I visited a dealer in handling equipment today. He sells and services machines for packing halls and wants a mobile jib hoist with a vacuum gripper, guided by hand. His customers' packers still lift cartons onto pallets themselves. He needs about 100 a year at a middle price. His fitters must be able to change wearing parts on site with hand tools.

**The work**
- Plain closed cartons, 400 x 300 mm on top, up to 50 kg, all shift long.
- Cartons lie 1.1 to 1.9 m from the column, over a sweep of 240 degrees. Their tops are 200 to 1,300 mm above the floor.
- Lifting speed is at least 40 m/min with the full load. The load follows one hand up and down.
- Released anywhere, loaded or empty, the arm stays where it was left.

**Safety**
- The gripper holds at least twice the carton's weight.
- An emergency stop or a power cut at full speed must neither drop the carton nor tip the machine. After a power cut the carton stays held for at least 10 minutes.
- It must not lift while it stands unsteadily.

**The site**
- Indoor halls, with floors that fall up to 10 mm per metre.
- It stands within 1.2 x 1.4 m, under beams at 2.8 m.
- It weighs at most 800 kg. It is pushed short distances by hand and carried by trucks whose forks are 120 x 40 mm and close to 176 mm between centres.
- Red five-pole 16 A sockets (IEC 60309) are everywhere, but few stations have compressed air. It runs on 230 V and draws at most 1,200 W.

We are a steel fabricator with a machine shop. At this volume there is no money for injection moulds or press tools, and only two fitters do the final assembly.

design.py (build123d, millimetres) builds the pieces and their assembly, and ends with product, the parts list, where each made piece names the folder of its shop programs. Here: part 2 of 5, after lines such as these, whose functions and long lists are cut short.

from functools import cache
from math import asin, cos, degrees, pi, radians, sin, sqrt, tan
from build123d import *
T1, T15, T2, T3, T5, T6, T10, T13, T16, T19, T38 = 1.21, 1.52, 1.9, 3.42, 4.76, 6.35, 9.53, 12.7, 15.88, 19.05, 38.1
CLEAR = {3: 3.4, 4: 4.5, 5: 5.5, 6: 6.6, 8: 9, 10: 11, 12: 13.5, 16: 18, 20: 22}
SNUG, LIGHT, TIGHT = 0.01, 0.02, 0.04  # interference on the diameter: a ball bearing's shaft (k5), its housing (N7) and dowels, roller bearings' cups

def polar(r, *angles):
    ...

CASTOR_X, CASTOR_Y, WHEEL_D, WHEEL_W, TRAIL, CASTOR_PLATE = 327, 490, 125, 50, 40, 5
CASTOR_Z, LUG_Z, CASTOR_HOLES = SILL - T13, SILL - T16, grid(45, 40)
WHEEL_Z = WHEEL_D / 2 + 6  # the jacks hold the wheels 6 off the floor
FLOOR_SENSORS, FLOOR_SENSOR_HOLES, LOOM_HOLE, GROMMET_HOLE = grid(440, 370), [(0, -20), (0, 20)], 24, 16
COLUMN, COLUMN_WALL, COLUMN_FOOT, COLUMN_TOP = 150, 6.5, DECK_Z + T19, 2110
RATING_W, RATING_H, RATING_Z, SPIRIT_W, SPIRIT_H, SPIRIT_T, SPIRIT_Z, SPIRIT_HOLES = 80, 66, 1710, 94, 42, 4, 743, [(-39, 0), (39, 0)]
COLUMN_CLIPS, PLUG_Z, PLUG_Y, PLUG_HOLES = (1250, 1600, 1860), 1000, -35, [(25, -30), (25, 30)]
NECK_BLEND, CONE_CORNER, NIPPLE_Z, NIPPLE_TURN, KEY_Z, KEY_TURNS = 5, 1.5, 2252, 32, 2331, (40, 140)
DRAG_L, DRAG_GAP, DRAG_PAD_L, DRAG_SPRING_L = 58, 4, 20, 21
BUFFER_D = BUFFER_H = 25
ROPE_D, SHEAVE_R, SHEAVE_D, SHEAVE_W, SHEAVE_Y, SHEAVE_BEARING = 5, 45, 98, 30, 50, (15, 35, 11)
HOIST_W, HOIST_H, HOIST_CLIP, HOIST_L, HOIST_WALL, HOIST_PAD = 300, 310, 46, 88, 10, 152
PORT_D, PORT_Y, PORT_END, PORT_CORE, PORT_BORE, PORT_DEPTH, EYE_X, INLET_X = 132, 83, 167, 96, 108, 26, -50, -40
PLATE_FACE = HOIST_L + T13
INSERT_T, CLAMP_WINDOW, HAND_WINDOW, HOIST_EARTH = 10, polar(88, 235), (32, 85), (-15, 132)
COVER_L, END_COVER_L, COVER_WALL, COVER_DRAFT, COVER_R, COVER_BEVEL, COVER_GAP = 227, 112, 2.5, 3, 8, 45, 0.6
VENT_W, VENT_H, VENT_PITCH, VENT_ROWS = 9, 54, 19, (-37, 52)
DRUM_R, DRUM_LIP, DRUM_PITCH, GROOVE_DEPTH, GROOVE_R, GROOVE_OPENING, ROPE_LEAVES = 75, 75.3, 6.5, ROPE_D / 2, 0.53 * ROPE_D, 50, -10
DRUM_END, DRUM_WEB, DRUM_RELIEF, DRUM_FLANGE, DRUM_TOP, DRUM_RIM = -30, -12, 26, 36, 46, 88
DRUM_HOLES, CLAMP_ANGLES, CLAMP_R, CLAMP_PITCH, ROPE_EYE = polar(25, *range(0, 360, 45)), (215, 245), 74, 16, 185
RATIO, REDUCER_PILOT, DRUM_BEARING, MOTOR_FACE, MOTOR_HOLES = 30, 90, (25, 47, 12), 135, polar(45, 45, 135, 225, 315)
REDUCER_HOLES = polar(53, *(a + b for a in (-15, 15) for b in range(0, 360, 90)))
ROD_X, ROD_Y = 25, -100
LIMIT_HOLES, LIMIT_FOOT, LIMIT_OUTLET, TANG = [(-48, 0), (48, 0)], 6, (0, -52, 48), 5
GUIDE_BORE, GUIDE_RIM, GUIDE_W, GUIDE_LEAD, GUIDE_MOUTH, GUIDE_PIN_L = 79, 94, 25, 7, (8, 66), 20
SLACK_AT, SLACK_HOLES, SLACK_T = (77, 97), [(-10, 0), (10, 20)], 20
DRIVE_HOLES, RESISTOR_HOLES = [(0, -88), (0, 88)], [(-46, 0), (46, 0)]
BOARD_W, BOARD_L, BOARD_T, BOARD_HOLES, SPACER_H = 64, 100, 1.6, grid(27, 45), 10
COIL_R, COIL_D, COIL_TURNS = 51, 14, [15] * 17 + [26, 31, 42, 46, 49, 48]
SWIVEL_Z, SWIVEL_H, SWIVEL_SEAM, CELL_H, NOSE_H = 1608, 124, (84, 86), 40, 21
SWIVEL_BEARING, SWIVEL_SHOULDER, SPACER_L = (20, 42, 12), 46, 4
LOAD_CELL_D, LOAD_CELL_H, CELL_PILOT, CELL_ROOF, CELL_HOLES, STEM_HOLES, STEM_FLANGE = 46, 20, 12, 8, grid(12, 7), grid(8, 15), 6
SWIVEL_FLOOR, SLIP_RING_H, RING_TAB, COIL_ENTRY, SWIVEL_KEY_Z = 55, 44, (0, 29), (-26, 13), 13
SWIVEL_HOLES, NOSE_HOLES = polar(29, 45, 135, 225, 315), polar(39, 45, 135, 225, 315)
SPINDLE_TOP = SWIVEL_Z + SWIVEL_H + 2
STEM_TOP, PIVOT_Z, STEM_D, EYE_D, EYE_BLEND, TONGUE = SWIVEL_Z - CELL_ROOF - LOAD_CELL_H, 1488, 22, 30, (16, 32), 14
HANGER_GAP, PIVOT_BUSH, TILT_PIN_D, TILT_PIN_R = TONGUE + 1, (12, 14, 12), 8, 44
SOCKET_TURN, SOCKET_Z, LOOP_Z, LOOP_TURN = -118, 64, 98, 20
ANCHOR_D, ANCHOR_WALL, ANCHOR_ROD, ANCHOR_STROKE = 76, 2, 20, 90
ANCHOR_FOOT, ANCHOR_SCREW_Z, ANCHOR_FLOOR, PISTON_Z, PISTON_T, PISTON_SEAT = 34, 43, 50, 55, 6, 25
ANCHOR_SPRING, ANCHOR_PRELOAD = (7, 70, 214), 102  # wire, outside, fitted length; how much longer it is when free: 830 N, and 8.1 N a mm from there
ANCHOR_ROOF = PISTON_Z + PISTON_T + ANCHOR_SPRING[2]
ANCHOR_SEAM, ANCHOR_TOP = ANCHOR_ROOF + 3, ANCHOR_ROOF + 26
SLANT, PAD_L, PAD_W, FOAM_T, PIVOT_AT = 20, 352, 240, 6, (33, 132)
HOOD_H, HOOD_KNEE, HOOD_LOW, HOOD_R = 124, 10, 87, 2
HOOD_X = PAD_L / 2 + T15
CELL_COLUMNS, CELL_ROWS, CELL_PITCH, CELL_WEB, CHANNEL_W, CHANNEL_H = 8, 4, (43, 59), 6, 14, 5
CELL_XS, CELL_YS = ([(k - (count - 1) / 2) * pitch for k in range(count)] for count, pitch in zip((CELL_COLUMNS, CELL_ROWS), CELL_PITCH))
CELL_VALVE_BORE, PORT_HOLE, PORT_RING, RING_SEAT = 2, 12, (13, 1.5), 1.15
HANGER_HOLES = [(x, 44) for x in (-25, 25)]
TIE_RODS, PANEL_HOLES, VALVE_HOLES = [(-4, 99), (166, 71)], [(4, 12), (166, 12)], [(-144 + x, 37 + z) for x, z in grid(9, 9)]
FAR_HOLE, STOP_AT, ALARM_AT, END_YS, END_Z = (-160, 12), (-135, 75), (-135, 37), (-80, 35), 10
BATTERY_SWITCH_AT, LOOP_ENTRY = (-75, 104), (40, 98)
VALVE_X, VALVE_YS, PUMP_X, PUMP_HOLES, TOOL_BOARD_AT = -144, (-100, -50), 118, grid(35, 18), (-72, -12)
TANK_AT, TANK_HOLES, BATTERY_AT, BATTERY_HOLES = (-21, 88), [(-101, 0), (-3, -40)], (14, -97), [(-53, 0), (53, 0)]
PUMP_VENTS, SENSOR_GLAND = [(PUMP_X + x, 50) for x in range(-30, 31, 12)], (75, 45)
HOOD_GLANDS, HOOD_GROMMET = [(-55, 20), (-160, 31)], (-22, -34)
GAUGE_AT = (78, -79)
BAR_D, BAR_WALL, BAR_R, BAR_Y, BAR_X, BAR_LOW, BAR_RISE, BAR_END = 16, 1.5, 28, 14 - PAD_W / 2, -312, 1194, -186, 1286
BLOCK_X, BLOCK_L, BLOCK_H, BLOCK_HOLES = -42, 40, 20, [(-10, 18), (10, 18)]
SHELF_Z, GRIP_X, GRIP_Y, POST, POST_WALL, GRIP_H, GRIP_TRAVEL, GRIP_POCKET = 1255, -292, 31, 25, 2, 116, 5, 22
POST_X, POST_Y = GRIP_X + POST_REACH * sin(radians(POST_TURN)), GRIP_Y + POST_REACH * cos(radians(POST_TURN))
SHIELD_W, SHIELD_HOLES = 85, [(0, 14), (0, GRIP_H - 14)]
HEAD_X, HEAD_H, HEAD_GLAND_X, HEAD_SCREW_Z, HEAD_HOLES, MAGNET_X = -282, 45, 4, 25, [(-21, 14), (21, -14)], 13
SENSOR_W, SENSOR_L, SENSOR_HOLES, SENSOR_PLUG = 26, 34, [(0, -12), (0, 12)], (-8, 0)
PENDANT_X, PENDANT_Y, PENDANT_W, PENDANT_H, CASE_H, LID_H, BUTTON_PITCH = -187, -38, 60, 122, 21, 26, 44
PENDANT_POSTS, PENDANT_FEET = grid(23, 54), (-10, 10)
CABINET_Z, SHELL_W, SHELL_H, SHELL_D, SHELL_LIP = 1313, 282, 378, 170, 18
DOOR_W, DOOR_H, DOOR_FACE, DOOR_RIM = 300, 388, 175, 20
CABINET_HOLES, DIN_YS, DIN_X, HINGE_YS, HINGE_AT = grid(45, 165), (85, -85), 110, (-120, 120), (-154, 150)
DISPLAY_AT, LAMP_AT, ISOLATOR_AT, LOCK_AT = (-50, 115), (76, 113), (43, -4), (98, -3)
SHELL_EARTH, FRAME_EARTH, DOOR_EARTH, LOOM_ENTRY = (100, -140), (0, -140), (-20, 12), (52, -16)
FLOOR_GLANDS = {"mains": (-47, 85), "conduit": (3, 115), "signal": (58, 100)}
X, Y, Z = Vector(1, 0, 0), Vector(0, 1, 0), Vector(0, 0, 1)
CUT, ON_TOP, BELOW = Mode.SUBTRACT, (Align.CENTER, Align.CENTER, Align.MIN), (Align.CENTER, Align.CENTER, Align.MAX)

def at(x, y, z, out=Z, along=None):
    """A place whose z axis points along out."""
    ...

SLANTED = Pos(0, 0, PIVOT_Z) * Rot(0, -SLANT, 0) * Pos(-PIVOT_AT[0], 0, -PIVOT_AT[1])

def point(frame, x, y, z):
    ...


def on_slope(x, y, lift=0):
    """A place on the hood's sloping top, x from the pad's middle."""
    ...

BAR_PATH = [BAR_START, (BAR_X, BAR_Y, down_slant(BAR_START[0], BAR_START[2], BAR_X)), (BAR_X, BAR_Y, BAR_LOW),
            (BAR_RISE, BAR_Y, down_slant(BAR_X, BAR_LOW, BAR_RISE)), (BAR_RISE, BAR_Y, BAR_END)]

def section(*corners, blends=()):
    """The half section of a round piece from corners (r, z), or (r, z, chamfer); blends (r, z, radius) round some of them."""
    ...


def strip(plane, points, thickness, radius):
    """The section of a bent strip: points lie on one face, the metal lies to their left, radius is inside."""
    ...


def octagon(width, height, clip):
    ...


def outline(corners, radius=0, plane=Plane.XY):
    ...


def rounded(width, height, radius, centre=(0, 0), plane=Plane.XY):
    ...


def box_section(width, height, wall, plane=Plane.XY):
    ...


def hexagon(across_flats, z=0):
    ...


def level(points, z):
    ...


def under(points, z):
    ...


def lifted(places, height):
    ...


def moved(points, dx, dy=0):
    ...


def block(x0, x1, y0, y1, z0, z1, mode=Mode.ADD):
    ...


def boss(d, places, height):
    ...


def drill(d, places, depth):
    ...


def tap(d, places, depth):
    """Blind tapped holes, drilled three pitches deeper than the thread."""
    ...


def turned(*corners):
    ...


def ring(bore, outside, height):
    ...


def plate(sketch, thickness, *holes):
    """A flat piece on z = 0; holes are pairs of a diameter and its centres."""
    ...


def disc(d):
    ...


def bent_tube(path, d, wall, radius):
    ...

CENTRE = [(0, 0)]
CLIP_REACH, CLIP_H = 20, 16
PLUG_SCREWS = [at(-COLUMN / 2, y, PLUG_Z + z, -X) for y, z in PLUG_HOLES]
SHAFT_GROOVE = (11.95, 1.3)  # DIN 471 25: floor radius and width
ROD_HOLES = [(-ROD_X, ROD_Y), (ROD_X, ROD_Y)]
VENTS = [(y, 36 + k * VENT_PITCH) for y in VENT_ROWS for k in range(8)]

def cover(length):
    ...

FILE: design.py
def make_motor_cover():
    with BuildPart() as part:
        add(cover(COVER_L))
        for centre in VENTS:
            extrude(rounded(VENT_H, VENT_W, 3, centre, Plane.YZ), HOIST_W, mode=CUT)
    return part.part


def make_end_cover():
    return cover(END_COVER_L)


CLAMP_HOLES = [p for r in (CLAMP_R - CLAMP_PITCH / 2, CLAMP_R + CLAMP_PITCH / 2) for p in polar(r, *CLAMP_ANGLES)]


def drum_blank():
    relief = DRUM_R - GROOVE_DEPTH - 0.5
    return turned((10, DRUM_END, 0.5), (DRUM_R, DRUM_END), (DRUM_R, DRUM_RELIEF - 4), (DRUM_LIP, DRUM_RELIEF - 3), (DRUM_LIP, DRUM_RELIEF), (relief, DRUM_RELIEF), (relief, DRUM_FLANGE), (DRUM_RIM, DRUM_FLANGE, 0.5),
                  (DRUM_RIM, DRUM_TOP, 0.5), (60, DRUM_TOP, 1), (60, DRUM_WEB + 3), (31.5, DRUM_WEB + 3, 0.5), (31.5, DRUM_WEB), (10, DRUM_WEB))


GROOVE_START = ROPE_LEAVES - 4.25 * DRUM_PITCH


def make_drum():
    """One layer of rope in a round-bottomed right-hand groove; the rope's end passes the flange and is clamped behind it."""
    low, root, high = moved(polar(GROOVE_R, 270 - GROOVE_OPENING / 2, 180, 90 + GROOVE_OPENING / 2), DRUM_R - GROOVE_DEPTH + GROOVE_R)
    out = DRUM_R + 0.5
    flare = high[1] + (out - high[0]) * tan(radians(GROOVE_OPENING / 2))
    with BuildSketch(Plane.XZ) as groove:
        with BuildLine():
            RadiusArc(low, root, GROOVE_R)
            RadiusArc(root, high, GROOVE_R)
            Polyline(high, (out, flare), (out, -flare), low)
        make_face()
    half_turn = Solid.sweep(groove.sketch.face(), Edge.make_helix(DRUM_PITCH, DRUM_PITCH / 2, DRUM_R), is_frenet=True)
    with BuildPart() as part:
        add(drum_blank().rotate(Axis.Z, 40))
        for k in range(1, 21):
            add(half_turn.moved(Pos(0, 0, GROOVE_START + k * DRUM_PITCH / 2) * Rot(0, 0, 180 * k)), mode=CUT, clean=False)
        drill(CLEAR[6], level(DRUM_HOLES, DRUM_WEB), DRUM_WEB - DRUM_END)
        drill(5, level(CLAMP_HOLES, DRUM_TOP), DRUM_TOP - DRUM_FLANGE)
        drill(14, level(polar(79, ROPE_EYE), DRUM_TOP), DRUM_TOP - DRUM_FLANGE)
    return part.part


def make_drum_flange():
    """Closes the drum's free end; it is clamped between drum and shaft."""
    return plate(disc(2 * DRUM_RIM), T5, (20.2, CENTRE), (CLEAR[6], DRUM_HOLES))


DRUM_CLIP, SHAFT_FACE = -HOIST_L - DRUM_BEARING[2], DRUM_END - T5
SHAFT_END = DRUM_CLIP - 10


def make_drum_shaft():
    """The slot in its end turns the limit switch."""
    r, seat, clip, (floor, width) = (DRUM_BEARING[0] + SNUG) / 2, -HOIST_L, DRUM_CLIP, SHAFT_GROOVE
    with BuildPart() as part:
        revolve(section((0, SHAFT_END), (r, SHAFT_END, 1), (r, clip - width), (floor, clip - width), (floor, clip), (r, clip), (r, seat),
                        (15.5, seat), (15.5, SHAFT_FACE - 10), (33, SHAFT_FACE - 10, 0.5), (33, SHAFT_FACE), (9.98, SHAFT_FACE), (9.98, DRUM_END + 6, 0.8), (0, DRUM_END + 6)), Axis.Z)
        drill(CLEAR[6], level(DRUM_HOLES, SHAFT_FACE), 10)
        block(-15, 15, -TANG / 2, TANG / 2, SHAFT_END, SHAFT_END + TANG, CUT)
    return part.part


CLAMP_SEAT = ROPE_D - 0.8


def make_rope_clamp():
    with BuildPart() as part:
        block(-13, 13, -7, 7, 0, 8)
        block(-2.75, 2.75, -7, 7, 0, CLAMP_SEAT, CUT)
        drill(CLEAR[5], level([(-CLAMP_PITCH / 2, 0), (CLAMP_PITCH / 2, 0)], 8), 8)
    return part.part


def guide_ring():
    with BuildSketch() as sketch:
        Circle(GUIDE_RIM)
        with Locations((-ROD_X - 12, ROD_Y - 12)):
            Rectangle(2 * ROD_X + 24, 60, align=Align.MIN)
        Circle(GUIDE_BORE, mode=CUT)
        with Locations(GUIDE_MOUTH):
            Rectangle(GUIDE_RIM, GUIDE_RIM, align=Align.MIN, mode=CUT)
        fillet(sketch.vertices().filter_by_position(Axis.Y, -GUIDE_RIM - 20, -20), 8)
        fillet(sketch.vertices().filter_by_position(Axis.Y, 20, GUIDE_RIM), 2)
    return sketch.sketch


def make_rope_guide():
    """A ring that holds the last turns in their groove and lets the rope out at its mouth."""
    with BuildPart() as part:
        extrude(guide_ring(), GUIDE_W)
        drill(10.2, level(ROD_HOLES, GUIDE_W), GUIDE_W)
        with Locations(at(0, -GUIDE_RIM, GUIDE_LEAD, -Y)):
            Cylinder(CLEAR[6] / 2, GUIDE_RIM, align=ON_TOP, mode=CUT)
            Cone(0, CLEAR[6] / 2, 2, align=BELOW, mode=CUT)
            Cylinder(2.93 / 2, GUIDE_RIM - GUIDE_BORE + 1, align=BELOW, mode=CUT)
    return part.part


def make_guide_rod():
    with BuildPart() as part:
        revolve(section((0, -2 * HOIST_L - 10), (5, -2 * HOIST_L - 10, 1), (5, 0, 0.3), (0, 0)), Axis.Z)
        tap(6, [(0, 0, 0)], 15)
    return part.part


def make_port_insert():
    """A set screw's tip in its rim holds it and keeps the slot level."""
    r = PORT_BORE / 2 - 0.15
    with BuildPart() as part:
        revolve(section((0, 0), (r, 0, 1), (r, INSERT_T, 0.5), (0, INSERT_T)), Axis.Z)
        extrude(rounded(48, 14, 6.5, (0, DRUM_R - PORT_Y)), INSERT_T, mode=CUT)
        drill(5.3, [at(0, PORT_BORE / 2, INSERT_T / 2, Y)], 4)
    return part.part


def make_control_board():
    return plate(rounded(BOARD_W, BOARD_L, 2), BOARD_T, (3.2, BOARD_HOLES))


# ---------------------------------------------------------------- swivel unit

SWIVEL_PORTS = [Rot(0, 0, SOCKET_TURN) * at(47.5, 0, SOCKET_Z, X), at(47.5, 0, LOOP_Z, X, -Z)]
SWIVEL_KEY_PORT = at(0, 36.5, SWIVEL_KEY_Z, Y)


def make_swivel_housing():
    """The bearing nut is tightened with an axial socket, and its grub screw locked through the plugged port."""
    seat, (low, high) = (SWIVEL_BEARING[1] - LIGHT) / 2, SWIVEL_SEAM
    with BuildPart() as part:
        revolve(section((seat, 0, 0.5), (36.5, 0), (36.5, 50), (47.5, 50, 1), (47.5, low), (46.5, low), (46.5, high), (47.5, high), (47.5, SWIVEL_H - 10),
                        (67.5, SWIVEL_H - 10, 2), (67.5, SWIVEL_H, 2), (41, SWIVEL_H, 0.5), (41, SWIVEL_FLOOR), (18.5, SWIVEL_FLOOR), (18.5, SWIVEL_SHOULDER), (seat, SWIVEL_SHOULDER)), Axis.Z)
        tap(5, [at(x, y, 0, -Z) for x, y in SWIVEL_HOLES], 12)
        tap(4, [(*RING_TAB, SWIVEL_FLOOR)], 9)
        drill(8, [SWIVEL_KEY_PORT], 20)
        drill(12, SWIVEL_PORTS[:1], 10)
        drill(20, SWIVEL_PORTS[1:], 10)
    return part.part


SWIVEL_NUT = SWIVEL_SHOULDER - 2 * SWIVEL_BEARING[2] - SPACER_L
SWIVEL_THREAD = (SWIVEL_NUT - 11, SWIVEL_NUT + 1)


def make_swivel_spindle():
    """M12 for the rope anchor above, M20 x 1 for the bearing nut below."""
    r, top, (tip, start) = SWIVEL_BEARING[0] / 2, SPINDLE_TOP - SWIVEL_Z, SWIVEL_THREAD
    with BuildPart() as part:
        revolve(section((0, tip), (r, tip, 0.8), (r, start), (r - 0.8, start), (r - 0.8, start + 2), (r, start + 2), (r, SWIVEL_SHOULDER),
                        (12.5, SWIVEL_SHOULDER), (12.5, SWIVEL_FLOOR + 1, 0.5), (r - 0.02, SWIVEL_FLOOR + 1), (r - 0.02, top, 0.8), (0, top)), Axis.Z)
        tap(12, [(0, 0, top)], 26)
    return part.part


def make_bearing_spacer():
    return turned((10.1, 0), (13, 0, 0.3), (13, SPACER_L, 0.3), (10.1, SPACER_L))


def make_coil_plate():
    return plate(disc(120), T5, (13, CENTRE), (20, [COIL_ENTRY]))


ANCHOR_BORE, ANCHOR_THREAD = ANCHOR_D - 2 * ANCHOR_WALL, (-22, T5 - 2.5)
ANCHOR_SCREWS = [Rot(0, 0, turn) * at(ANCHOR_D / 2, 0, ANCHOR_SCREW_Z, X) for turn in range(45, 360, 90)]
PLUG_FLATS, ROD_FLATS = (24, 14), (17, 10)  # across and long


def make_anchor_plug():
    """Screwed into the swivel spindle at 60 N m; its shoulder clamps the coil plate, and keeps bending off the M12 thread."""
    r, (tip, start), (across, length) = ANCHOR_BORE / 2 - 0.15, ANCHOR_THREAD, PLUG_FLATS
    with BuildPart() as part:
        revolve(section((0, tip), (6, tip, 1.2), (6, start), (4.8, start), (4.8, T5), (15, T5, 0.5), (15, ANCHOR_FOOT), (r, ANCHOR_FOOT, 0.5), (r, ANCHOR_FLOOR, 1), (0, ANCHOR_FLOOR)), Axis.Z)
        tap(6, lifted(ANCHOR_SCREWS, -ANCHOR_WALL), 13)
        for side in (-1, 1):
            block(-16, 16, side * across / 2, side * 16, T5, T5 + length, CUT)
    return part.part


def make_anchor_tube():
    with BuildPart() as part:
        add(Pos(0, 0, ANCHOR_FOOT) * ring(ANCHOR_BORE, ANCHOR_D, ANCHOR_SEAM - ANCHOR_FOOT))
        drill(6.2, ANCHOR_SCREWS, 2 * ANCHOR_WALL)
    return part.part


def make_anchor_cap():
    """Guides the rod; its cone leads the coil's turns down over the tube."""
    bore, spigot, r = ANCHOR_ROD / 2, ANCHOR_BORE / 2 - 0.15, ANCHOR_D / 2
    return turned((bore, ANCHOR_ROOF, 0.5), (spigot, ANCHOR_ROOF, 0.5), (spigot, ANCHOR_SEAM), (r, ANCHOR_SEAM), (r, ANCHOR_SEAM + 3), (18, ANCHOR_SEAM + 11), (bore, ANCHOR_SEAM + 11))


def make_anchor_rod():
    """The rope's stud screws into its top. Its head rests on the plug until the rope pulls more than the spring's preload, and its shoulder meets the cap before the spring is solid."""
    r, seat, shoulder, (across, length) = ANCHOR_ROD / 2 - 0.15, (PISTON_SEAT + TIGHT) / 2, ANCHOR_ROOF - ANCHOR_STROKE, ROD_FLATS
    with BuildPart() as part:
        revolve(section((0, ANCHOR_FLOOR), (15, ANCHOR_FLOOR, 0.5), (15, PISTON_Z), (seat, PISTON_Z), (seat, PISTON_Z + PISTON_T + 1), (12, PISTON_Z + PISTON_T + 3),
                        (12, shoulder), (r, shoulder), (r, ANCHOR_TOP, 0.8), (0, ANCHOR_TOP)), Axis.Z)
        tap(12, [(0, 0, ANCHOR_TOP)], 26)
        for side in (-1, 1):
            block(-12, 12, side * across / 2, side * 12, ANCHOR_TOP - length, ANCHOR_TOP, CUT)
    return part.part


def make_anchor_piston():
    """Runs greased in the tube."""
    bore, r = PISTON_SEAT / 2, ANCHOR_BORE / 2 - 0.3
    return turned((bore, 0, 0.5), (r, 0, 0.5), (r, PISTON_T, 0.5), (bore, PISTON_T))


def make_anchor_spring():
    wire, outside, length = ANCHOR_SPRING
    return ring(outside - 2 * wire, outside, length)  # the room that the coils take as fitted


CELL_PORT = at(44, 0, -16, X)


def make_cell_housing():
    with BuildPart() as part:
        revolve(section((34.5, -CELL_H), (44, -CELL_H), (44, 0, 1), (20.97, 0), (20.97, 5, 0.5), (CELL_PILOT / 2, 5), (CELL_PILOT / 2, -CELL_ROOF), (34.5, -CELL_ROOF)), Axis.Z)
        drill(CLEAR[5], level(SWIVEL_HOLES + CELL_HOLES, 0), CELL_ROOF)
        drill(9.5, level(CELL_HOLES, 5), 5)
        tap(4, [at(x, y, -CELL_H, -Z) for x, y in NOSE_HOLES], 10)
        drill(12, [CELL_PORT * Pos(0, -4, 0)], 12)
    return part.part


NOSE_PORT, NOSE_BORE = (-28, -8), EYE_D + 1
NOSE_SCREWS = [Rot(0, 0, turn) * at(20, 0, -14, X) for turn in range(60, 360, 90)]


def make_cell_cover():
    """Passes over the stem's eye. Four set screws stand 0.5 off the stem, and take a knock from the side before the load cell does."""
    with BuildPart() as part:
        revolve(section((NOSE_BORE / 2, -NOSE_H), (20, -NOSE_H, 1.5), (20, -5), (44, -5, 1), (44, 0), (NOSE_BORE / 2, 0)), Axis.Z)
        drill(CLEAR[4], level(NOSE_HOLES, 0), 5)
        drill(8, level([NOSE_PORT], 0), 5)
        drill(5, NOSE_SCREWS, 6)
    return part.part


STEM_TIP, STEM_FACE = -TILT_PIN_R - 12, STEM_TOP - PIVOT_Z


def tongue_side(side):
    """What is milled off one side of the stem."""
    return rounded(20, TILT_PIN_R + 56, 6.5, (side * (TONGUE / 2 + 10), -TILT_PIN_R / 2 - 2), Plane.YZ)


def make_stem():
    """Its flange is centred in the load cell, and clocked by four screws; the hangers swing on the bush in its tongue."""
    r, eye, pilot, under_flange = STEM_D / 2, EYE_D / 2, (CELL_PILOT - 0.06) / 2, STEM_FACE - STEM_FLANGE
    with BuildPart() as part:
        revolve(section((0, STEM_TIP), (eye, STEM_TIP, 1), (eye, EYE_BLEND[0]), (r, EYE_BLEND[1]), (r, under_flange), (22, under_flange, 0.5), (22, STEM_FACE, 0.5),
                        (pilot, STEM_FACE), (pilot, STEM_FACE + 3, 0.5), (0, STEM_FACE + 3)), Axis.Z)
        for side in (-1, 1):
            extrude(tongue_side(side), eye + 1, both=True, mode=CUT)
        drill(CLEAR[5], level(STEM_HOLES, STEM_FACE), STEM_FLANGE)
        drill(PIVOT_BUSH[1], [at(0, TONGUE / 2, 0, Y)], TONGUE)
        drill(TILT_PIN_D - LIGHT, [at(0, TONGUE / 2, -TILT_PIN_R, Y)], TONGUE)
    return part.part


def make_pivot_sleeve():
    """The bolt clamps it between the hangers, which so stay clear of the tongue."""
    r = PIVOT_BUSH[0] / 2 - 0.025
    return turned((4.1, 0), (r, 0, 0.3), (r, HANGER_GAP, 0.3), (4.1, HANGER_GAP))


# ---------------------------------------------------------------- gripper

CELLS = [(x, y) for x in CELL_XS for y in CELL_YS]
VACUUM_PORT = (CELL_XS[0], CELL_YS[1])
HANGER_BOLTS = [(PIVOT_AT[0] + x, side * y) for side in (-1, 1) for x, y in HANGER_HOLES]
UNIT_SCREWS = moved(PUMP_HOLES, PUMP_X) + moved(TANK_HOLES, *TANK_AT) + moved(BATTERY_HOLES, *BATTERY_AT)


def channels():
    """The vacuum passages under the pad plate: one along each row of cells, and one across at the port."""
    with BuildSketch() as sketch:
        with Locations(*[(0, y) for y in CELL_YS]):
            SlotCenterToCenter(CELL_XS[-1] - CELL_XS[0], CHANNEL_W)
        with Locations((VACUUM_PORT[0], 0)):
            SlotCenterToCenter(CELL_YS[-1] - CELL_YS[0], CHANNEL_W, rotation=90)
    return sketch.sketch


def make_pad_plate():
    with BuildPart() as part:
        extrude(rounded(PAD_L, PAD_W, 0), T19)
        extrude(channels(), CHANNEL_H, mode=CUT)
        drill(PORT_HOLE, level([VACUUM_PORT], T19), T19)
        drill(sum(PORT_RING) + PORT_RING[1], level([VACUUM_PORT], T19), RING_SEAT)
        tap(6, level(HANGER_BOLTS, T19), 13)
        tap(4, level(UNIT_SCREWS + [(VALVE_X, y) for y in VALVE_YS], T19), 9)
        tap(3, level(moved(BOARD_HOLES, *TOOL_BOARD_AT), T19), 8)
        tap(4, [at(x, side * PAD_W / 2, z, Y * side) for side in (-1, 1) for x, z in PANEL_HOLES] + [at(FAR_HOLE[0], PAD_W / 2, FAR_HOLE[1], Y)], 10)
        tap(6, [at(side * PAD_L / 2, y, END_Z, X * side) for side in (-1, 1) for y in END_YS], 13)
    return part.part


def make_suction_sheet():
    """M8 x 1 for a valve in each cell, which shuts where the load leaves the cell open."""
    return plate(rounded(PAD_L, PAD_W, 2), T3, (8, CELLS))


def make_foam_suction_pad():
    """A self-adhesive sheet: the worn one comes off with a scraper."""
    with BuildPart() as part:
        with BuildSketch():
            RectangleRounded(PAD_L + 2, PAD_W + 4, 4)
            with Locations(*CELLS):
                RectangleRounded(CELL_PITCH[0] - CELL_WEB, CELL_PITCH[1] - CELL_WEB, 6, mode=CUT)
        extrude(amount=FOAM_T)
    return part.part


def make_hanger():
    """The stem's pin in the window ends the tilt either way: the empty pad hangs against one end, lies down flat on a load, and the load keeps it nearly level."""
    pivot = PIVOT_AT[1] - T19
    with BuildPart() as part:
        extrude(strip(Plane.YZ, [(HANGER_GAP / 2, pivot + 18), (HANGER_GAP / 2, 0), (55, 0)], T5, 5), 40, both=True)
        with BuildSketch(Plane.XZ):
            Polygon((-40, 0), (40, 0), (40, 30), (18, pivot - 40), (18, pivot), (-18, pivot), (-18, pivot - 40), (-40, 30), align=None)
            Polygon((-40, 30), (40, 30), (26, pivot - 40), (18, pivot - 14), (-18, pivot - 14), (-26, pivot - 40), align=None)
            with Locations((0, pivot)):
                Circle(18)
        extrude(amount=60, both=True, mode=Mode.INTERSECT)
        drill(8.5, [at(0, HANGER_GAP / 2, pivot, -Y)], T5)
        extrude(rounded(2 * TILT_PIN_R * sin(radians(SLANT)) + TILT_PIN_D, 13, 3, (0, pivot - TILT_PIN_R + 1.5), Plane.XZ), 20, both=True, mode=CUT)
        drill(CLEAR[6], level(HANGER_HOLES, T5), T5)
    return part.part


HOOD_PATH = [(HOOD_X, 0), (HOOD_X, HOOD_LOW), (HOOD_KNEE, HOOD_H), (-HOOD_X, HOOD_H), (-HOOD_X, 0)]
BLOCK_SCREWS = moved(BLOCK_HOLES, BLOCK_X, BAR_Y)
HOOD_PORTS = level(HOOD_GLANDS, HOOD_H) + [at(-HOOD_X, *SENSOR_GLAND, -X)]


def make_hood():
    with BuildPart() as part:
        extrude(strip(Plane.XZ, HOOD_PATH, T15, HOOD_R), PAD_W / 2, both=True)
        for length, place in ((40, Pos(PIVOT_AT[0] - 18, 0, HOOD_H)), (52, on_slope(PIVOT_AT[0] + 8, 0))):
            extrude(rounded(length, 56, 5, plane=Plane(place)), 10, both=True, mode=CUT)
        drill(12.2, [*HOOD_PORTS, on_slope(*GAUGE_AT)], T15)
        drill(GROMMET_HOLE, level([HOOD_GROMMET], HOOD_H), T15)
        drill(5.4, level(BLOCK_SCREWS, HOOD_H), T15)
        drill(CLEAR[6], [at(side * HOOD_X, y, END_Z, X * side) for side in (-1, 1) for y in END_YS], T15)
    return part.part


def make_near_panel():
    return plate(outline(HOOD_PATH, HOOD_R + T15), T2, (CLEAR[4], TIE_RODS + PANEL_HOLES + VALVE_HOLES))


def make_far_panel():
    """The pump's exhaust and heat leave by the slots."""
    with BuildPart() as part:
        add(plate(outline(HOOD_PATH, HOOD_R + T15), T2, (CLEAR[4], TIE_RODS + PANEL_HOLES + [FAR_HOLE]), (22.5, [STOP_AT, ALARM_AT, BATTERY_SWITCH_AT]), (20.2, [LOOP_ENTRY])))
        for centre in PUMP_VENTS:
            extrude(rounded(6, 44, 2, centre), T2, mode=CUT)
    return part.part


def make_tie_rod():
    with BuildPart() as part:
        revolve(section((0, 0), (5, 0, 0.3), (5, PAD_W, 0.3), (0, PAD_W)), Axis.Z)
        tap(4, [at(0, 0, 0, -Z), at(0, 0, PAD_W)], 11)
    return part.part


def make_handlebar():
    return bent_tube(BAR_PATH, BAR_D, BAR_WALL, BAR_R)


def make_bar_block():
    with BuildPart() as part:
        block(-BLOCK_L / 2, BLOCK_L / 2, -16, 26, 0, BLOCK_H)
        drill(BAR_D + 0.5, [at(BLOCK_L / 2, 0, BLOCK_H / 2, X)], BLOCK_L)
        drill(CLEAR[4], level(BLOCK_HOLES, BLOCK_H), BLOCK_H)
        drill(5, [at(0, -16, BLOCK_H / 2, -Y)], 16)
    return part.part


SHELF_EDGE = BAR_Y + BAR_D / 2
PENDANT_SCREWS = [(PENDANT_X - CASE_H / 2, PENDANT_Y + y) for y in PENDANT_FEET]
POST_EAR = [(POST_X + 21, POST_Y + 21), (POST_X - 15, POST_Y + 21)]


def make_console():
    """Its bend is the fence for a large carton: butted to it, a side of 400 has its middle under the pivot, and a longer side lies across the pad."""
    x, _, z = point(SLANTED, -HOOD_X, 0, 26)
    corner = (x + (z - SHELF_Z + T5) * tan(radians(SLANT)), SHELF_Z - T5)
    with BuildPart() as part:
        extrude(strip(Plane.XZ.offset(-57), [(GRIP_X - 21, SHELF_Z - T5), corner, (x, z)], T5, 5), 57 - SHELF_EDGE)
        block(GRIP_X - 21, -240, SHELF_EDGE, 5, SHELF_Z - T5, SHELF_Z, CUT)
        extrude(outline([(GRIP_X - 21, 57), (POST_X + 35, 57), *POST_EAR], plane=Plane.XY.offset(SHELF_Z - T5)), T5)
        drill(CLEAR[6], [SLANTED * at(-HOOD_X, y, END_Z, X) for y in END_YS], T5)
        drill(CLEAR[6], level([(POST_X, POST_Y)], SHELF_Z), T5)
        drill(CLEAR[5], level([(GRIP_X, GRIP_Y)], SHELF_Z), T5)
        drill(5, level(PENDANT_SCREWS, SHELF_Z), T5)
    return part.part


def make_bar_strut():
    return plate(rounded(14, 34, 0), T5)


def make_grip_post():
    """The hand sensor passes through it and looks at the sleeve."""
    with BuildPart() as part:
        extrude(box_section(POST, POST, POST_WALL), GRIP_H)
        drill(8.5, [at(0, POST / 2, GRIP_H / 2, Y)], POST)
        drill(3, [at(x, -POST / 2, z, -Y) for x, z in SHIELD_HOLES], POST_WALL)
    return part.part


def make_grip_shield():
    """Screwed to the post, it guards the knuckles."""
    return plate(rounded(SHIELD_W, GRIP_H - 8, 8, ((POST - SHIELD_W) / 2, GRIP_H / 2)), T2, (CLEAR[3], SHIELD_HOLES), (20, [(0, GRIP_H / 2)]))


MAGNET_AT = (GRIP_X + MAGNET_X - HEAD_X, 0)


def make_head_plate():
    right, left = moved(POST_EAR, -HEAD_X, -GRIP_Y)
    corners = [(-31, -26), (right[0], -26), right, left, (-31, 26)]
    return plate(outline(corners, 5), T5, (CLEAR[5], [(GRIP_X - HEAD_X, 0)]), (6, [MAGNET_AT]), (3, HEAD_HOLES + moved(SENSOR_HOLES, *MAGNET_AT)))


GRIP_SLOT, GRIP_SHOULDER = (2 * GRIP_TRAVEL + 6, 4.3), GRIP_POCKET + GRIP_TRAVEL


def make_grip_rod():
    """Each spring presses a washer onto a shoulder, so the sleeve has a firm middle. Its cross pin runs in the slot, and keeps the magnet under its sensor."""
    low, high = GRIP_SHOULDER, GRIP_H - GRIP_SHOULDER
    with BuildPart() as part:
        revolve(section((0, 0), (4, 0, 0.3), (4, low), (6, low, 0.3), (6, high, 0.3), (4, high), (4, GRIP_H, 0.3), (0, GRIP_H)), Axis.Z)
        tap(5, [at(0, 0, 0, -Z), at(0, 0, GRIP_H)], 13)
        extrude(grip_slot(), 6, both=True, mode=CUT)
    return part.part


def grip_slot():
    with BuildSketch(Plane.XZ) as slot:
        with Locations((0, GRIP_H / 2)):
            SlotOverall(*GRIP_SLOT, rotation=90)
    return slot.sketch


def make_grip_sleeve():
    top = GRIP_H - 2 * GRIP_TRAVEL
    with BuildPart() as part:
        revolve(section((8.5, 0), (17, 0, 1.5), (17, top, 1), (8.5, top), (8.5, top - GRIP_POCKET), (6.1, top - GRIP_POCKET), (6.1, GRIP_POCKET), (8.5, GRIP_POCKET)), Axis.Z)
        tap(4, [(MAGNET_X, 0, top)], 14)
        drill(4, [at(0, 17, top / 2, Y)], 34)
    return part.part


GRIP_SPRING = (1.2, 15.5, GRIP_SHOULDER - 1.6)  # wire, outside, fitted length over an M8 washer
GRIP_PRELOAD = 4.5  # how much longer it is when free: 4.6 N


def make_grip_spring():
    wire, outside, length = GRIP_SPRING
    return ring(outside - 2 * wire, outside, length)  # the room that the coils take as fitted


def make_hall_sensor_board():
    return plate(rounded(SENSOR_W, SENSOR_L, 2), BOARD_T, (3.2, SENSOR_HOLES))


def make_grip_head():
    with BuildPart() as part:
        extrude(rounded(62, 52, 8), HEAD_H, taper=7)
        fillet(part.edges().group_by(Axis.Z)[-1], 2)
        extrude(rounded(57, 47, 6), HEAD_H - 8, taper=7, mode=CUT)
        drill(22, [(HEAD_GLAND_X, 0, HEAD_H - 3)], 5)
        boss(8.6, level(HEAD_HOLES, 0), HEAD_H - 8)
        drill(6.2, level(HEAD_HOLES, HEAD_H), HEAD_H - HEAD_SCREW_Z)
        drill(CLEAR[3], level(HEAD_HOLES, HEAD_SCREW_Z), HEAD_SCREW_Z)
        drill(12.3, [(HEAD_GLAND_X, 0, HEAD_H)], 3)
    return part.part


def pendant_shell(height):
    """Half of the pendant from its face at z = 0, with a post in each corner."""
    with BuildPart() as part:
        extrude(rounded(PENDANT_W, PENDANT_H, 6), height)
        fillet(part.edges().group_by(Axis.Z)[0], 2)
        extrude(rounded(PENDANT_W - 5, PENDANT_H - 5, 3.5, plane=Plane.XY.offset(3)), height, mode=CUT)
        boss(10, level(PENDANT_POSTS, 2), height - 2)
    return part.part


def make_pendant_case():
    with BuildPart() as part:
        add(pendant_shell(CASE_H))
        block(-17, 17, 2 - PENDANT_H / 2, 12 - PENDANT_H / 2, 2, CASE_H - 3)
        drill(2.3, level(PENDANT_POSTS, CASE_H), 12)
        drill(3.4, [at(y, -PENDANT_H / 2, CASE_H / 2, -Y) for y in PENDANT_FEET], 12)
        drill(8, [at(-PENDANT_W / 2, 36, CASE_H / 2, -X)], 3)
    return part.part


BUTTONS = [(0, -BUTTON_PITCH / 2), (0, BUTTON_PITCH / 2)]


def make_pendant_lid():
    with BuildPart() as part:
        add(pendant_shell(LID_H))
        drill(6.2, [at(x, y, 0, -Z) for x, y in PENDANT_POSTS], LID_H - 4)
        drill(3.2, level(PENDANT_POSTS, LID_H), 4)
        drill(16.3, level(BUTTONS, 3), 3)
    return part.part


# ---------------------------------------------------------------- cabinet

DIN_HOLES = [(side * DIN_X, y) for y in DIN_YS for side in (-1, 1)]
HINGE_HOLES = [y + offset for y in HINGE_YS for offset in (-12, 12)]
FIXED_LEAF_Z, DOOR_LEAF_Z = HINGE_AT[1] - 14, HINGE_AT[1] + 13

def make_cabinet_shell():
    x = SHELL_W / 2
    path = [(SHELL_LIP - x, SHELL_D), (-x, SHELL_D), (-x, 0), (x, 0), (x, SHELL_D), (x - SHELL_LIP, SHELL_D)]
    with BuildPart() as part:
        extrude(strip(Plane.XZ, path, T15, HOOD_R), SHELL_H / 2 - T15, both=True)
        drill(CLEAR[6], level(CABINET_HOLES, T15), T15)
        drill(CLEAR[5], level([FRAME_EARTH], T15), T15)
        drill(5, level([SHELL_EARTH], T15), T15)
        drill(6.4, level(DIN_HOLES, T15), T15)
        drill(GROMMET_HOLE, level([LOOM_ENTRY], T15), T15)
        drill(5.4, [at(-x, y, FIXED_LEAF_Z, -X) for y in HINGE_HOLES], T15)
    return part.part


def make_cabinet_roof():
    return plate(rounded(SHELL_W, SHELL_D, HOOD_R + T15, (0, SHELL_D / 2)), T15)


def make_cabinet_floor():
    sizes = {"mains": 16.2, "conduit": 20.2, "signal": 16.2}
    return plate(rounded(SHELL_W, SHELL_D, HOOD_R + T15, (0, SHELL_D / 2)), T15, *[(sizes[kind], [centre]) for kind, centre in FLOOR_GLANDS.items()])


def make_door():
    x, y, corner = DOOR_W / 2, DOOR_H / 2, HOOD_R + T15 + 1
    with BuildPart() as part:
        extrude(strip(Plane.XZ, [(x, -DOOR_RIM), (x, 0), (-x, 0), (-x, -DOOR_RIM)], T15, HOOD_R), y - corner, both=True)
        extrude(strip(Plane.YZ, [(y, -DOOR_RIM), (y, 0), (-y, 0), (-y, -DOOR_RIM)], T15, HOOD_R), x - corner, both=True)
        extrude(rounded(92, 45, 0, DISPLAY_AT), -T15, mode=CUT)
        drill(22.5, level([LAMP_AT, ISOLATOR_AT, LOCK_AT], 0), T15)
        drill(5, level([DOOR_EARTH], 0), T15)
        drill(5.4, [at(-x, hole, DOOR_LEAF_Z - DOOR_FACE, -X) for hole in HINGE_HOLES], T15)
    return part.part


def make_door_gasket():
    with BuildPart() as part:
        extrude(rounded(SHELL_W + 2, SHELL_H + 2, 5), 5)
        extrude(rounded(SHELL_W - 24, SHELL_H - 24, 5), 5, mode=CUT)
    return part.part


# ---------------------------------------------------------------- standard parts

NUT = {5: (8, 4.7), 8: (13, 6.8), 10: (16, 8.4), 12: (18, 10.8), 16: (24, 14.8), 20: (30, 18)}
HEX_HEAD = {8: 5.3, 10: 6.4, 12: 7.5, 16: 10, 20: 12.5}
CAP_HEAD = {3: 5.5, 4: 7, 5: 8.5, 6: 10, 8: 13, 10: 16}
BUTTON_HEAD = {3: (5.7, 1.65), 4: (7.6, 2.2), 5: (9.5, 2.75), 6: (10.5, 3.3), 8: (14, 4.4)}
WASHER = {8: (8.4, 16, 1.6), 10: (10.5, 20, 2), 12: (13, 24, 2.5), 16: (17, 30, 3)}
LARGE_WASHER = (8.4, 24, 2)  # ISO 7093 M8


def named(shape, name):
    shape.label = name
    return shape


def hex_bolt(d, length):
    with BuildPart() as part:
        extrude(hexagon(NUT[d][0]), HEX_HEAD[d])
        boss(d, [(0, 0, -length)], length)
    return named(part.part, f"ISO4017 M{d}x{length}")


def cap_screw(d, length):
    with BuildPart() as part:
        revolve(section((0, -length), (d / 2, -length), (d / 2, 0), (CAP_HEAD[d] / 2, 0), (CAP_HEAD[d] / 2, d), (0, d)), Axis.Z)
        extrude(hexagon(0.8 * d, d), -0.55 * d, mode=CUT)
    return named(part.part, f"ISO4762 M{d}x{length}")


def button_screw(d, length):
    across, height = BUTTON_HEAD[d]
    with BuildPart() as part:
        revolve(section((0, -length), (d / 2, -length), (d / 2, 0), (across / 2, 0), (0.45 * across, 0.4 * height), (0.4 * d, height), (0, height)), Axis.Z)
        extrude(hexagon(0.6 * d, height), -0.6 * height, mode=CUT)
    return named(part.part, f"ISO7380 M{d}x{length}")


def sunk_screw(d, length):
    return named(turned((0, -length), (d / 2, -length), (d / 2, -0.62 * d), (1.12 * d, 0), (0, 0)), f"ISO10642 M{d}x{length}")


def tapping_screw(d, length):
    return named(turned((0, -length), (d / 2, 2 - length), (d / 2, 0), (0.95 * d, 0), (0.95 * d, 0.83 * d, 0.3 * d), (0, 0.83 * d)), f"TAPPING {d}x{length}")


def set_screw(d, length):
    return named(turned((0, -length), (d / 2, -length, 0.6), (d / 2, 0), (0, 0)), f"ISO4026 M{d}x{length}")


def nut(d):
    return named(plate(hexagon(NUT[d][0]), NUT[d][1], (d, CENTRE)), f"ISO4032 M{d}")


def thin_nut(d, pitch=None):
    return named(plate(hexagon(NUT[d][0]), d / 2, (d, CENTRE)), f"ISO4035 M{d}" + (f"x{pitch}" if pitch else ""))


def gland_nut(d):
    return plate(hexagon({12: 15, 16: 22, 20: 26}[d]), 4, (d, CENTRE))


def lock_nut_m8():
    with BuildPart() as part:
        add(nut(8))
        revolve(section((4, 6.8), (6.1, 6.8), (5.2, 9.2), (4, 9.2)), Axis.Z)
    return named(part.part, "ISO7040 M8")


def washer(d):
    return named(ring(*WASHER[d]), f"ISO7089 M{d}")


def dowel(d, length):
    return named(turned((0, 0), (d / 2, 0, d / 10), (d / 2, length, d / 10), (0, length)), f"ISO2338 {d}x{length}")


def o_ring(bore, cord):
    with BuildPart() as part:
        Torus((bore + cord) / 2, cord / 2)
    return named(part.part, f"ORING {bore}x{cord}")


def clinch_stud(d, length):
    return named(turned((0, 0), (d / 2, 0), (d / 2, length, 0.6), (0, length)), f"STUD M{d}x{length}")


def clinch_nut(d):
    shank, body = {4: (5.4, 7.9), 5: (6.4, 8.7)}[d]
    return named(turned((d / 2, -0.9), (shank / 2, -0.9), (shank / 2, 0), (body / 2, 0), (body / 2, 2), (d / 2, 2)), f"CLINCH M{d}")


def ball_rings(number, bore, outside, width, between):
    return named(ring(bore, between, width), f"BEARING {number}"), named(ring(between + 0.1, outside, width), f"BEARING {number}")


def gland(d):
    flats, dome, height, bore = {12: (15, 16.7, 22, 7), 16: (19, 21.2, 25, 10), 20: (24, 27, 28, 14.5)}[d]
    with BuildPart() as part:
        revolve(section((bore / 2, -8), (d / 2, -8), (d / 2, 5.5), (dome / 2, 5.5), (dome / 2, height - 5), (bore / 2 + 2.5, height), (bore / 2, height)), Axis.Z)
        extrude(hexagon(flats), 3.5)
        drill(bore, [(0, 0, 3.5)], 3.5)
    return named(part.part, f"GLAND M{d}" if d < 20 else "")


# ---------------------------------------------------------------- bought units

def taper_cone(bore, outside, width):
    r, s = bore / 2, (outside - bore) / 2
    return turned((r, 0, CONE_CORNER + 0.1), (r + 0.5 * s, 0), (r + 0.82 * s, 0.22 * width), (r + 0.55 * s, width), (r, width, 0.5))


def taper_cup(bore, outside, width):
    r, s = bore / 2 + 0.05, (outside - bore) / 2
    return turned((r + 0.82 * s, 0.22 * width), (outside / 2, 0.22 * width), (outside / 2, width, 1), (r + 0.55 * s, width))


def shaft_seal(bore, outside, width):
    r = bore / 2
    return turned((r + 2, 0), (outside / 2, 0), (outside / 2, width), (outside / 2 - 2, width), (outside / 2 - 2, 2), (r + 3, 2), (r + 3, width - 1), (r, width - 2))


def bearing_nut(d, outside, height):
    with BuildPart() as part:
        revolve(section((d / 2, 0), (outside / 2 - 3, 0), (outside / 2, 2), (outside / 2, height), (d / 2, height)), Axis.Z)
        with PolarLocations(outside / 2, 4):
            Box(5, 6, 2 * height, mode=CUT)
    return part.part


def circlip(inside, outside, thickness):
    with BuildPart() as part:
        add(ring(inside, outside, thickness))
        block(0, outside, -3, 3, 0, thickness, CUT)
    return part.part


def castor_wheel():
    r, half = WHEEL_D / 2, WHEEL_W / 2
    with BuildPart() as part:
        revolve(section((6.1, -half - 2), (16, -half - 2), (16, 8 - half), (44, 8 - half), (48, -half), (r, -half), (r, half), (48, half), (44, half - 8),
                        (16, half - 8), (16, half + 2), (6.1, half + 2)), Axis.Z)
        fillet(part.edges().filter_by(GeomType.CIRCLE).group_by(SortBy.RADIUS)[-1], 11)
    return part.part


def castor_plate():
    with BuildPart() as part:
        extrude(rounded(115, 105, 8, plane=Plane.XY.offset(CASTOR_Z)), -CASTOR_PLATE)
        drill(CLEAR[10], level(CASTOR_HOLES, CASTOR_Z), CASTOR_PLATE)
    return part.part


def castor_legs(top, trail):
    """Both legs and the axle; the wheel's middle is at y = trail."""
    inner, axle = WHEEL_W / 2 + 2.5, WHEEL_Z
    with BuildPart() as part:
        for start in (inner, -inner - 5):
            extrude(outline([(-22, top), (trail - 16, axle - 16), (trail + 16, axle - 16), (24, top)], 0, Plane.YZ.offset(start)), 5)
        boss(12, [at(-inner - 18, trail, axle, X)], 2 * inner + 30)
        boss(20, [at(-inner - 15, trail, axle, X), at(inner + 5, trail, axle, X)], 10)
        block(-inner - 5, inner + 5, -22, 24, top - 4, top)
    return part.part


def fixed_castor():
    return castor_plate() + castor_legs(CASTOR_Z - CASTOR_PLATE, 0)


def swivel_plate():
    return castor_plate() + Pos(0, 0, CASTOR_Z - CASTOR_PLATE - 6) * ring(20, 76, 6)


def swivel_fork():
    top = CASTOR_Z - CASTOR_PLATE - 6.1
    return castor_legs(top - 4, TRAIL) + turned((0, top - 5), (40, top - 5), (40, top), (9.9, top), (9.9, top + 5.5), (0, top + 5.5))


def buffer():
    return turned((0, -10), (4, -10), (4, 0), (BUFFER_D / 2, 0), (BUFFER_D / 2, BUFFER_H), (0, BUFFER_H))


def disc_spring_stack():
    return ring(6.2, 12.5, DRAG_SPRING_L)  # the room that the discs take as fitted


def grease_nipple():
    with BuildPart() as part:
        revolve(section((0, -6), (4, -6), (4, 0), (2.4, 4), (2.4, 7), (3.3, 9), (2, 12), (0, 12)), Axis.Z)
        extrude(hexagon(9), 4)
    return part.part


CONDUIT_D, ELBOW_H, ELBOW_L = 21, 18, 42


def conduit_elbow():
    with BuildPart() as part:
        revolve(section((0, -8), (10, -8), (10, 0), (14.5, 0), (14.5, 32, 5), (0, 32)), Axis.Z)
        boss(28, [at(0, 0, ELBOW_H, X)], ELBOW_L)
        drill(15.5, [(0, 0, ELBOW_H + 4)], ELBOW_H + 12)
        drill(CONDUIT_D + 0.4, [at(ELBOW_L, 0, ELBOW_H, X)], ELBOW_L - 12)
        drill(15.5, [at(12, 0, ELBOW_H, X)], 14)
    return part.part


LOOP_H = 15


def loop_nipple():
    with BuildPart() as part:
        revolve(section((7.2, -6), (10, -6), (10, 0), (8.5, 0), (8.5, 7), (7.2, 7)), Axis.Z)
        add(plate(hexagon(24), 4.5, (17, CENTRE)))
    return part.part


def loop_elbow():
    """The nipple turns in it, so the elbow stands still while it is screwed in."""
    with BuildPart() as part:
        revolve(section((0, 4.5), (11, 4.5), (11, LOOP_H + 10, 4), (0, LOOP_H + 10)), Axis.Z)
        boss(19, [at(0, 0, LOOP_H, X)], 26)
        drill(COIL_D + 0.4, [at(26, 0, LOOP_H, X)], 28)
        drill(COIL_D + 0.4, [(0, 0, LOOP_H + 2)], LOOP_H)
        drill(17.1, [(0, 0, 7)], 3)
    return part.part


def conduit_fitting():
    return turned((7.75, -8), (10, -8), (10, 0), (14, 0), (14, 26, 2), (CONDUIT_D / 2 + 0.2, 26), (CONDUIT_D / 2 + 0.2, 6), (7.75, 6))


def conduit_clip():
    with BuildPart() as part:
        block(-8, CLIP_REACH, -7, 7, 0, 4)
        boss(28, [at(CLIP_REACH, -7, CLIP_H, Y)], 14)
        drill(CONDUIT_D + 0.4, [at(CLIP_REACH, 7, CLIP_H, Y)], 14)
        drill(CLEAR[4], [(0, 0, 4)], 4)
    return part.part


PLUG_AXIS = Pos(-116, PLUG_Y, PLUG_Z - 85) * Rot(0, -10, 0)


def mains_plug():
    """The red half, with the bracket that is screwed to the column."""
    with BuildPart() as part:
        add(PLUG_AXIS * turned((0, 0), (38, 0), (38, 22), (33, 26), (30, 60), (19, 108), (14, 112), (14, 132, 2), (0, 132)))
        block(-COLUMN / 2 - 5, -COLUMN / 2, PLUG_Y - 12, 38, PLUG_Z - 42, PLUG_Z + 42)
        block(-125, -COLUMN / 2, PLUG_Y - 8, PLUG_Y + 8, PLUG_Z - 42, PLUG_Z - 20)
        drill(CLEAR[5], [place * Pos(0, 0, 5) for place in PLUG_SCREWS], 5)
    return part.part


def mains_connector():
    return turned((0, -66), (14, -66, 3), (14, -56), (27, -54, 3), (30, -8), (33, -8), (33, 0), (0, 0))


def tube_plug():
    r = BAR_D / 2 - BAR_WALL + 0.04
    return turned((0, -10), (r, -10, 0.6), (r, 0), (BAR_D / 2, 0), (BAR_D / 2, 2.5, 0.8), (0, 2.5))


def cable_holder():
    with BuildPart() as part:
        block(-10, 10, -17, 17, 0, 1.5)
        block(-3, 3, -14, 14, 0, 10)
        block(-3, 3, -12.2, 12.2, 2, 8, CUT)
    return part.part


def cable_lug():
    with BuildPart() as part:
        add(ring(5.3, 10, 0.8))
        block(-10, -4, -2, 2, 0, 0.8)
        boss(4.4, [at(-9, 0, 2.2, -X)], 8)
        block(-17, -9, -1, 1, 0, 1)
    return part.part


SERRATED_T = 0.6


def spirit_level():
    """One vial lies along the column's face, the other stands out from it."""
    with BuildPart() as part:
        add(plate(rounded(SPIRIT_W, SPIRIT_H, 3), SPIRIT_T, (CLEAR[4], SPIRIT_HOLES)))
        block(0, 32, -8, 8, 0, 17)
        block(6, 28, -4, 8, 8, 17, CUT)
        boss(8, [at(6, 0, 12, X)], 22)
        block(-14, 0, -SPIRIT_H / 2, SPIRIT_H / 2, 0, 38)
        block(-12, -2, SPIRIT_H / 2 - 8, SPIRIT_H / 2, 10, 33, CUT)
        boss(8, [(-7, SPIRIT_H / 2 - 4.5, 10)], 23)
    return part.part


def eye_bolt():
    with BuildPart() as part:
        revolve(section((0, -17), (5, -17), (5, 0), (12.5, 0), (12.5, 3), (8, 9), (0, 9)), Axis.Z)
        with Locations(at(0, 0, 26, Y)):
            Torus(18.5, 4)
    return part.part


INPUT_SCREW = at(0, -15, MOTOR_FACE - 15, -Y)


def reducer_case():
    with BuildPart() as part:
        revolve(section((35.1, DRUM_WEB + 7), (44.98, DRUM_WEB + 7, 1), (44.98, PLATE_FACE), (62, PLATE_FACE), (62, PLATE_FACE + 8), (15.1, PLATE_FACE + 8), (15.1, 41), (35.1, 41)), Axis.Z)
        extrude(outline(octagon(80, 80, 4), plane=Plane.XY.offset(PLATE_FACE + 8)), MOTOR_FACE - PLATE_FACE - 8)
        drill(30.2, [(0, 0, MOTOR_FACE)], 40)
        drill(70, [(0, 0, MOTOR_FACE)], 4)
        drill(CLEAR[6], level(REDUCER_HOLES, PLATE_FACE + 8), 8)
        drill(6, level(MOTOR_HOLES, MOTOR_FACE), 16)
        drill(9, [INPUT_SCREW * Pos(0, 0, 25)], 27)
    return part.part


def reducer_output():
    with BuildPart() as part:
        revolve(section((0, DRUM_WEB), (31.48, DRUM_WEB, 0.5), (31.48, DRUM_WEB + 8), (35, DRUM_WEB + 8), (35, 40.5), (0, 40.5)), Axis.Z)
        drill(6, [at(x, y, DRUM_WEB, -Z) for x, y in DRUM_HOLES], 15)
    return part.part


def reducer_input():
    with BuildPart() as part:
        revolve(section((0, 41), (15, 41), (15, MOTOR_FACE - 6), (9.5, MOTOR_FACE - 6, 0.5), (9.5, MOTOR_FACE - 37), (0, MOTOR_FACE - 37)), Axis.Z)
        block(0, 12.2, -3, 3, MOTOR_FACE - 37, MOTOR_FACE - 6, CUT)
        drill(5, [INPUT_SCREW], 7)
    return part.part


def motor_stator():
    with BuildPart() as part:
        extrude(outline(octagon(80, 80, 4)), 10)
        extrude(outline(octagon(80, 80, 25.5)), 100)
        boss(69.96, [(0, 0, -3)], 3)
        drill(20.1, [(0, 0, 100)], 103)
        drill(46, [(0, 0, 90)], 78)
        drill(CLEAR[6], level(MOTOR_HOLES, 10), 10)
        block(-12, 12, 39, 56, 68, 96)
    return part.part


def motor_rotor():
    with BuildPart() as part:
        revolve(section((0, -35), (9.5, -35, 0.5), (9.5, -4), (10, -4), (10, 13), (22.5, 13), (22.5, 89), (10, 89), (10, 128), (4, 128), (4, 140), (0, 140)), Axis.Z)
        block(0, 12, -3, 3, -33, -8)
    return part.part


def motor_brake():
    return plate(outline(octagon(80, 80, 25.5)), 30, (20.1, CENTRE))


def motor_encoder():
    with BuildPart() as part:
        extrude(outline(octagon(76, 76, 23)), 22)
        block(-10, 10, 37, 52, 2, 20)
        drill(8.1, [(0, 0, 11)], 11)
    return part.part


def servo_drive():
    with BuildPart() as part:
        block(-26, 26, -80, 80, 0, 135)
        block(-12, 12, -96, 96, 0, 3)
        drill(CLEAR[5], level(DRIVE_HOLES, 3), 3)
        for z in range(14, 125, 12):
            block(-26, -16, -80, 80, z, z + 7, CUT)
        block(-8, 16, -60, -10, 135, 145)
        block(-8, 16, 10, 60, 135, 145)
    return part.part


def brake_resistor():
    with BuildPart() as part:
        block(-38, 38, -15, 15, 0, 18)
        block(-53, 53, -10, 10, 0, 2)
        drill(CLEAR[5], level(RESISTOR_HOLES, 2), 2)
    return part.part


def limit_switch():
    """Stands over the drum shaft's end; its gear turns two cams, each set by a fine screw, through 275 degrees for the whole lift."""
    with BuildPart() as part:
        add(plate(rounded(112, 24, 10), LIMIT_FOOT, (CLEAR[5], LIMIT_HOLES)))
        revolve(section((0, 0), (38, 0), (38, 76, 4), (0, 76)), Axis.Z)
        boss(14, [at(*LIMIT_OUTLET, Y)], 16)
        drill(50, under(CENTRE, 0), 14)
        drill(10.1, under(CENTRE, 0), 40)
    return part.part


def limit_switch_shaft():
    shoulder = -SHAFT_END - PLATE_FACE + 0.5
    with BuildPart() as part:
        revolve(section((0, shoulder - TANG), (12, shoulder - TANG, 0.8), (12, shoulder + 3), (5, shoulder + 3), (5, 40), (0, 40)), Axis.Z)
        for side in (-1, 1):
            block(-13, 13, side * (TANG / 2 - 0.05), side * 13, 0, shoulder, CUT)
    return part.part


SLACK_ROLLER_D = 12
SLACK_ROLLER = (28, DRUM_R + (ROPE_D + SLACK_ROLLER_D) / 2 - SLACK_AT[1])


def slack_switch():
    """Hangs from the motor plate at z = 0."""
    x, y = SLACK_ROLLER
    with BuildPart() as part:
        block(-15, 15, -5, 25, -SLACK_T, 0)
        boss(10, [(0, 12, -SLACK_T - 8)], 8)
        extrude(outline([(-2, 8), (x - 2, y - 4), (x + 4, y + 2), (3, 16)], plane=Plane.XY.offset(-SLACK_T - 8)), 3)
        boss(SLACK_ROLLER_D, [(x, y, -HOIST_L - 20)], HOIST_L + 20 - SLACK_T - 5)
        drill(CLEAR[4], level(SLACK_HOLES, 0), SLACK_T)
    return part.part


def board_spacer():
    with BuildPart() as part:
        extrude(hexagon(5.5), SPACER_H)
        boss(3, [(0, 0, -4)], 4)
        drill(3, [(0, 0, SPACER_H)], 7)
    return part.part
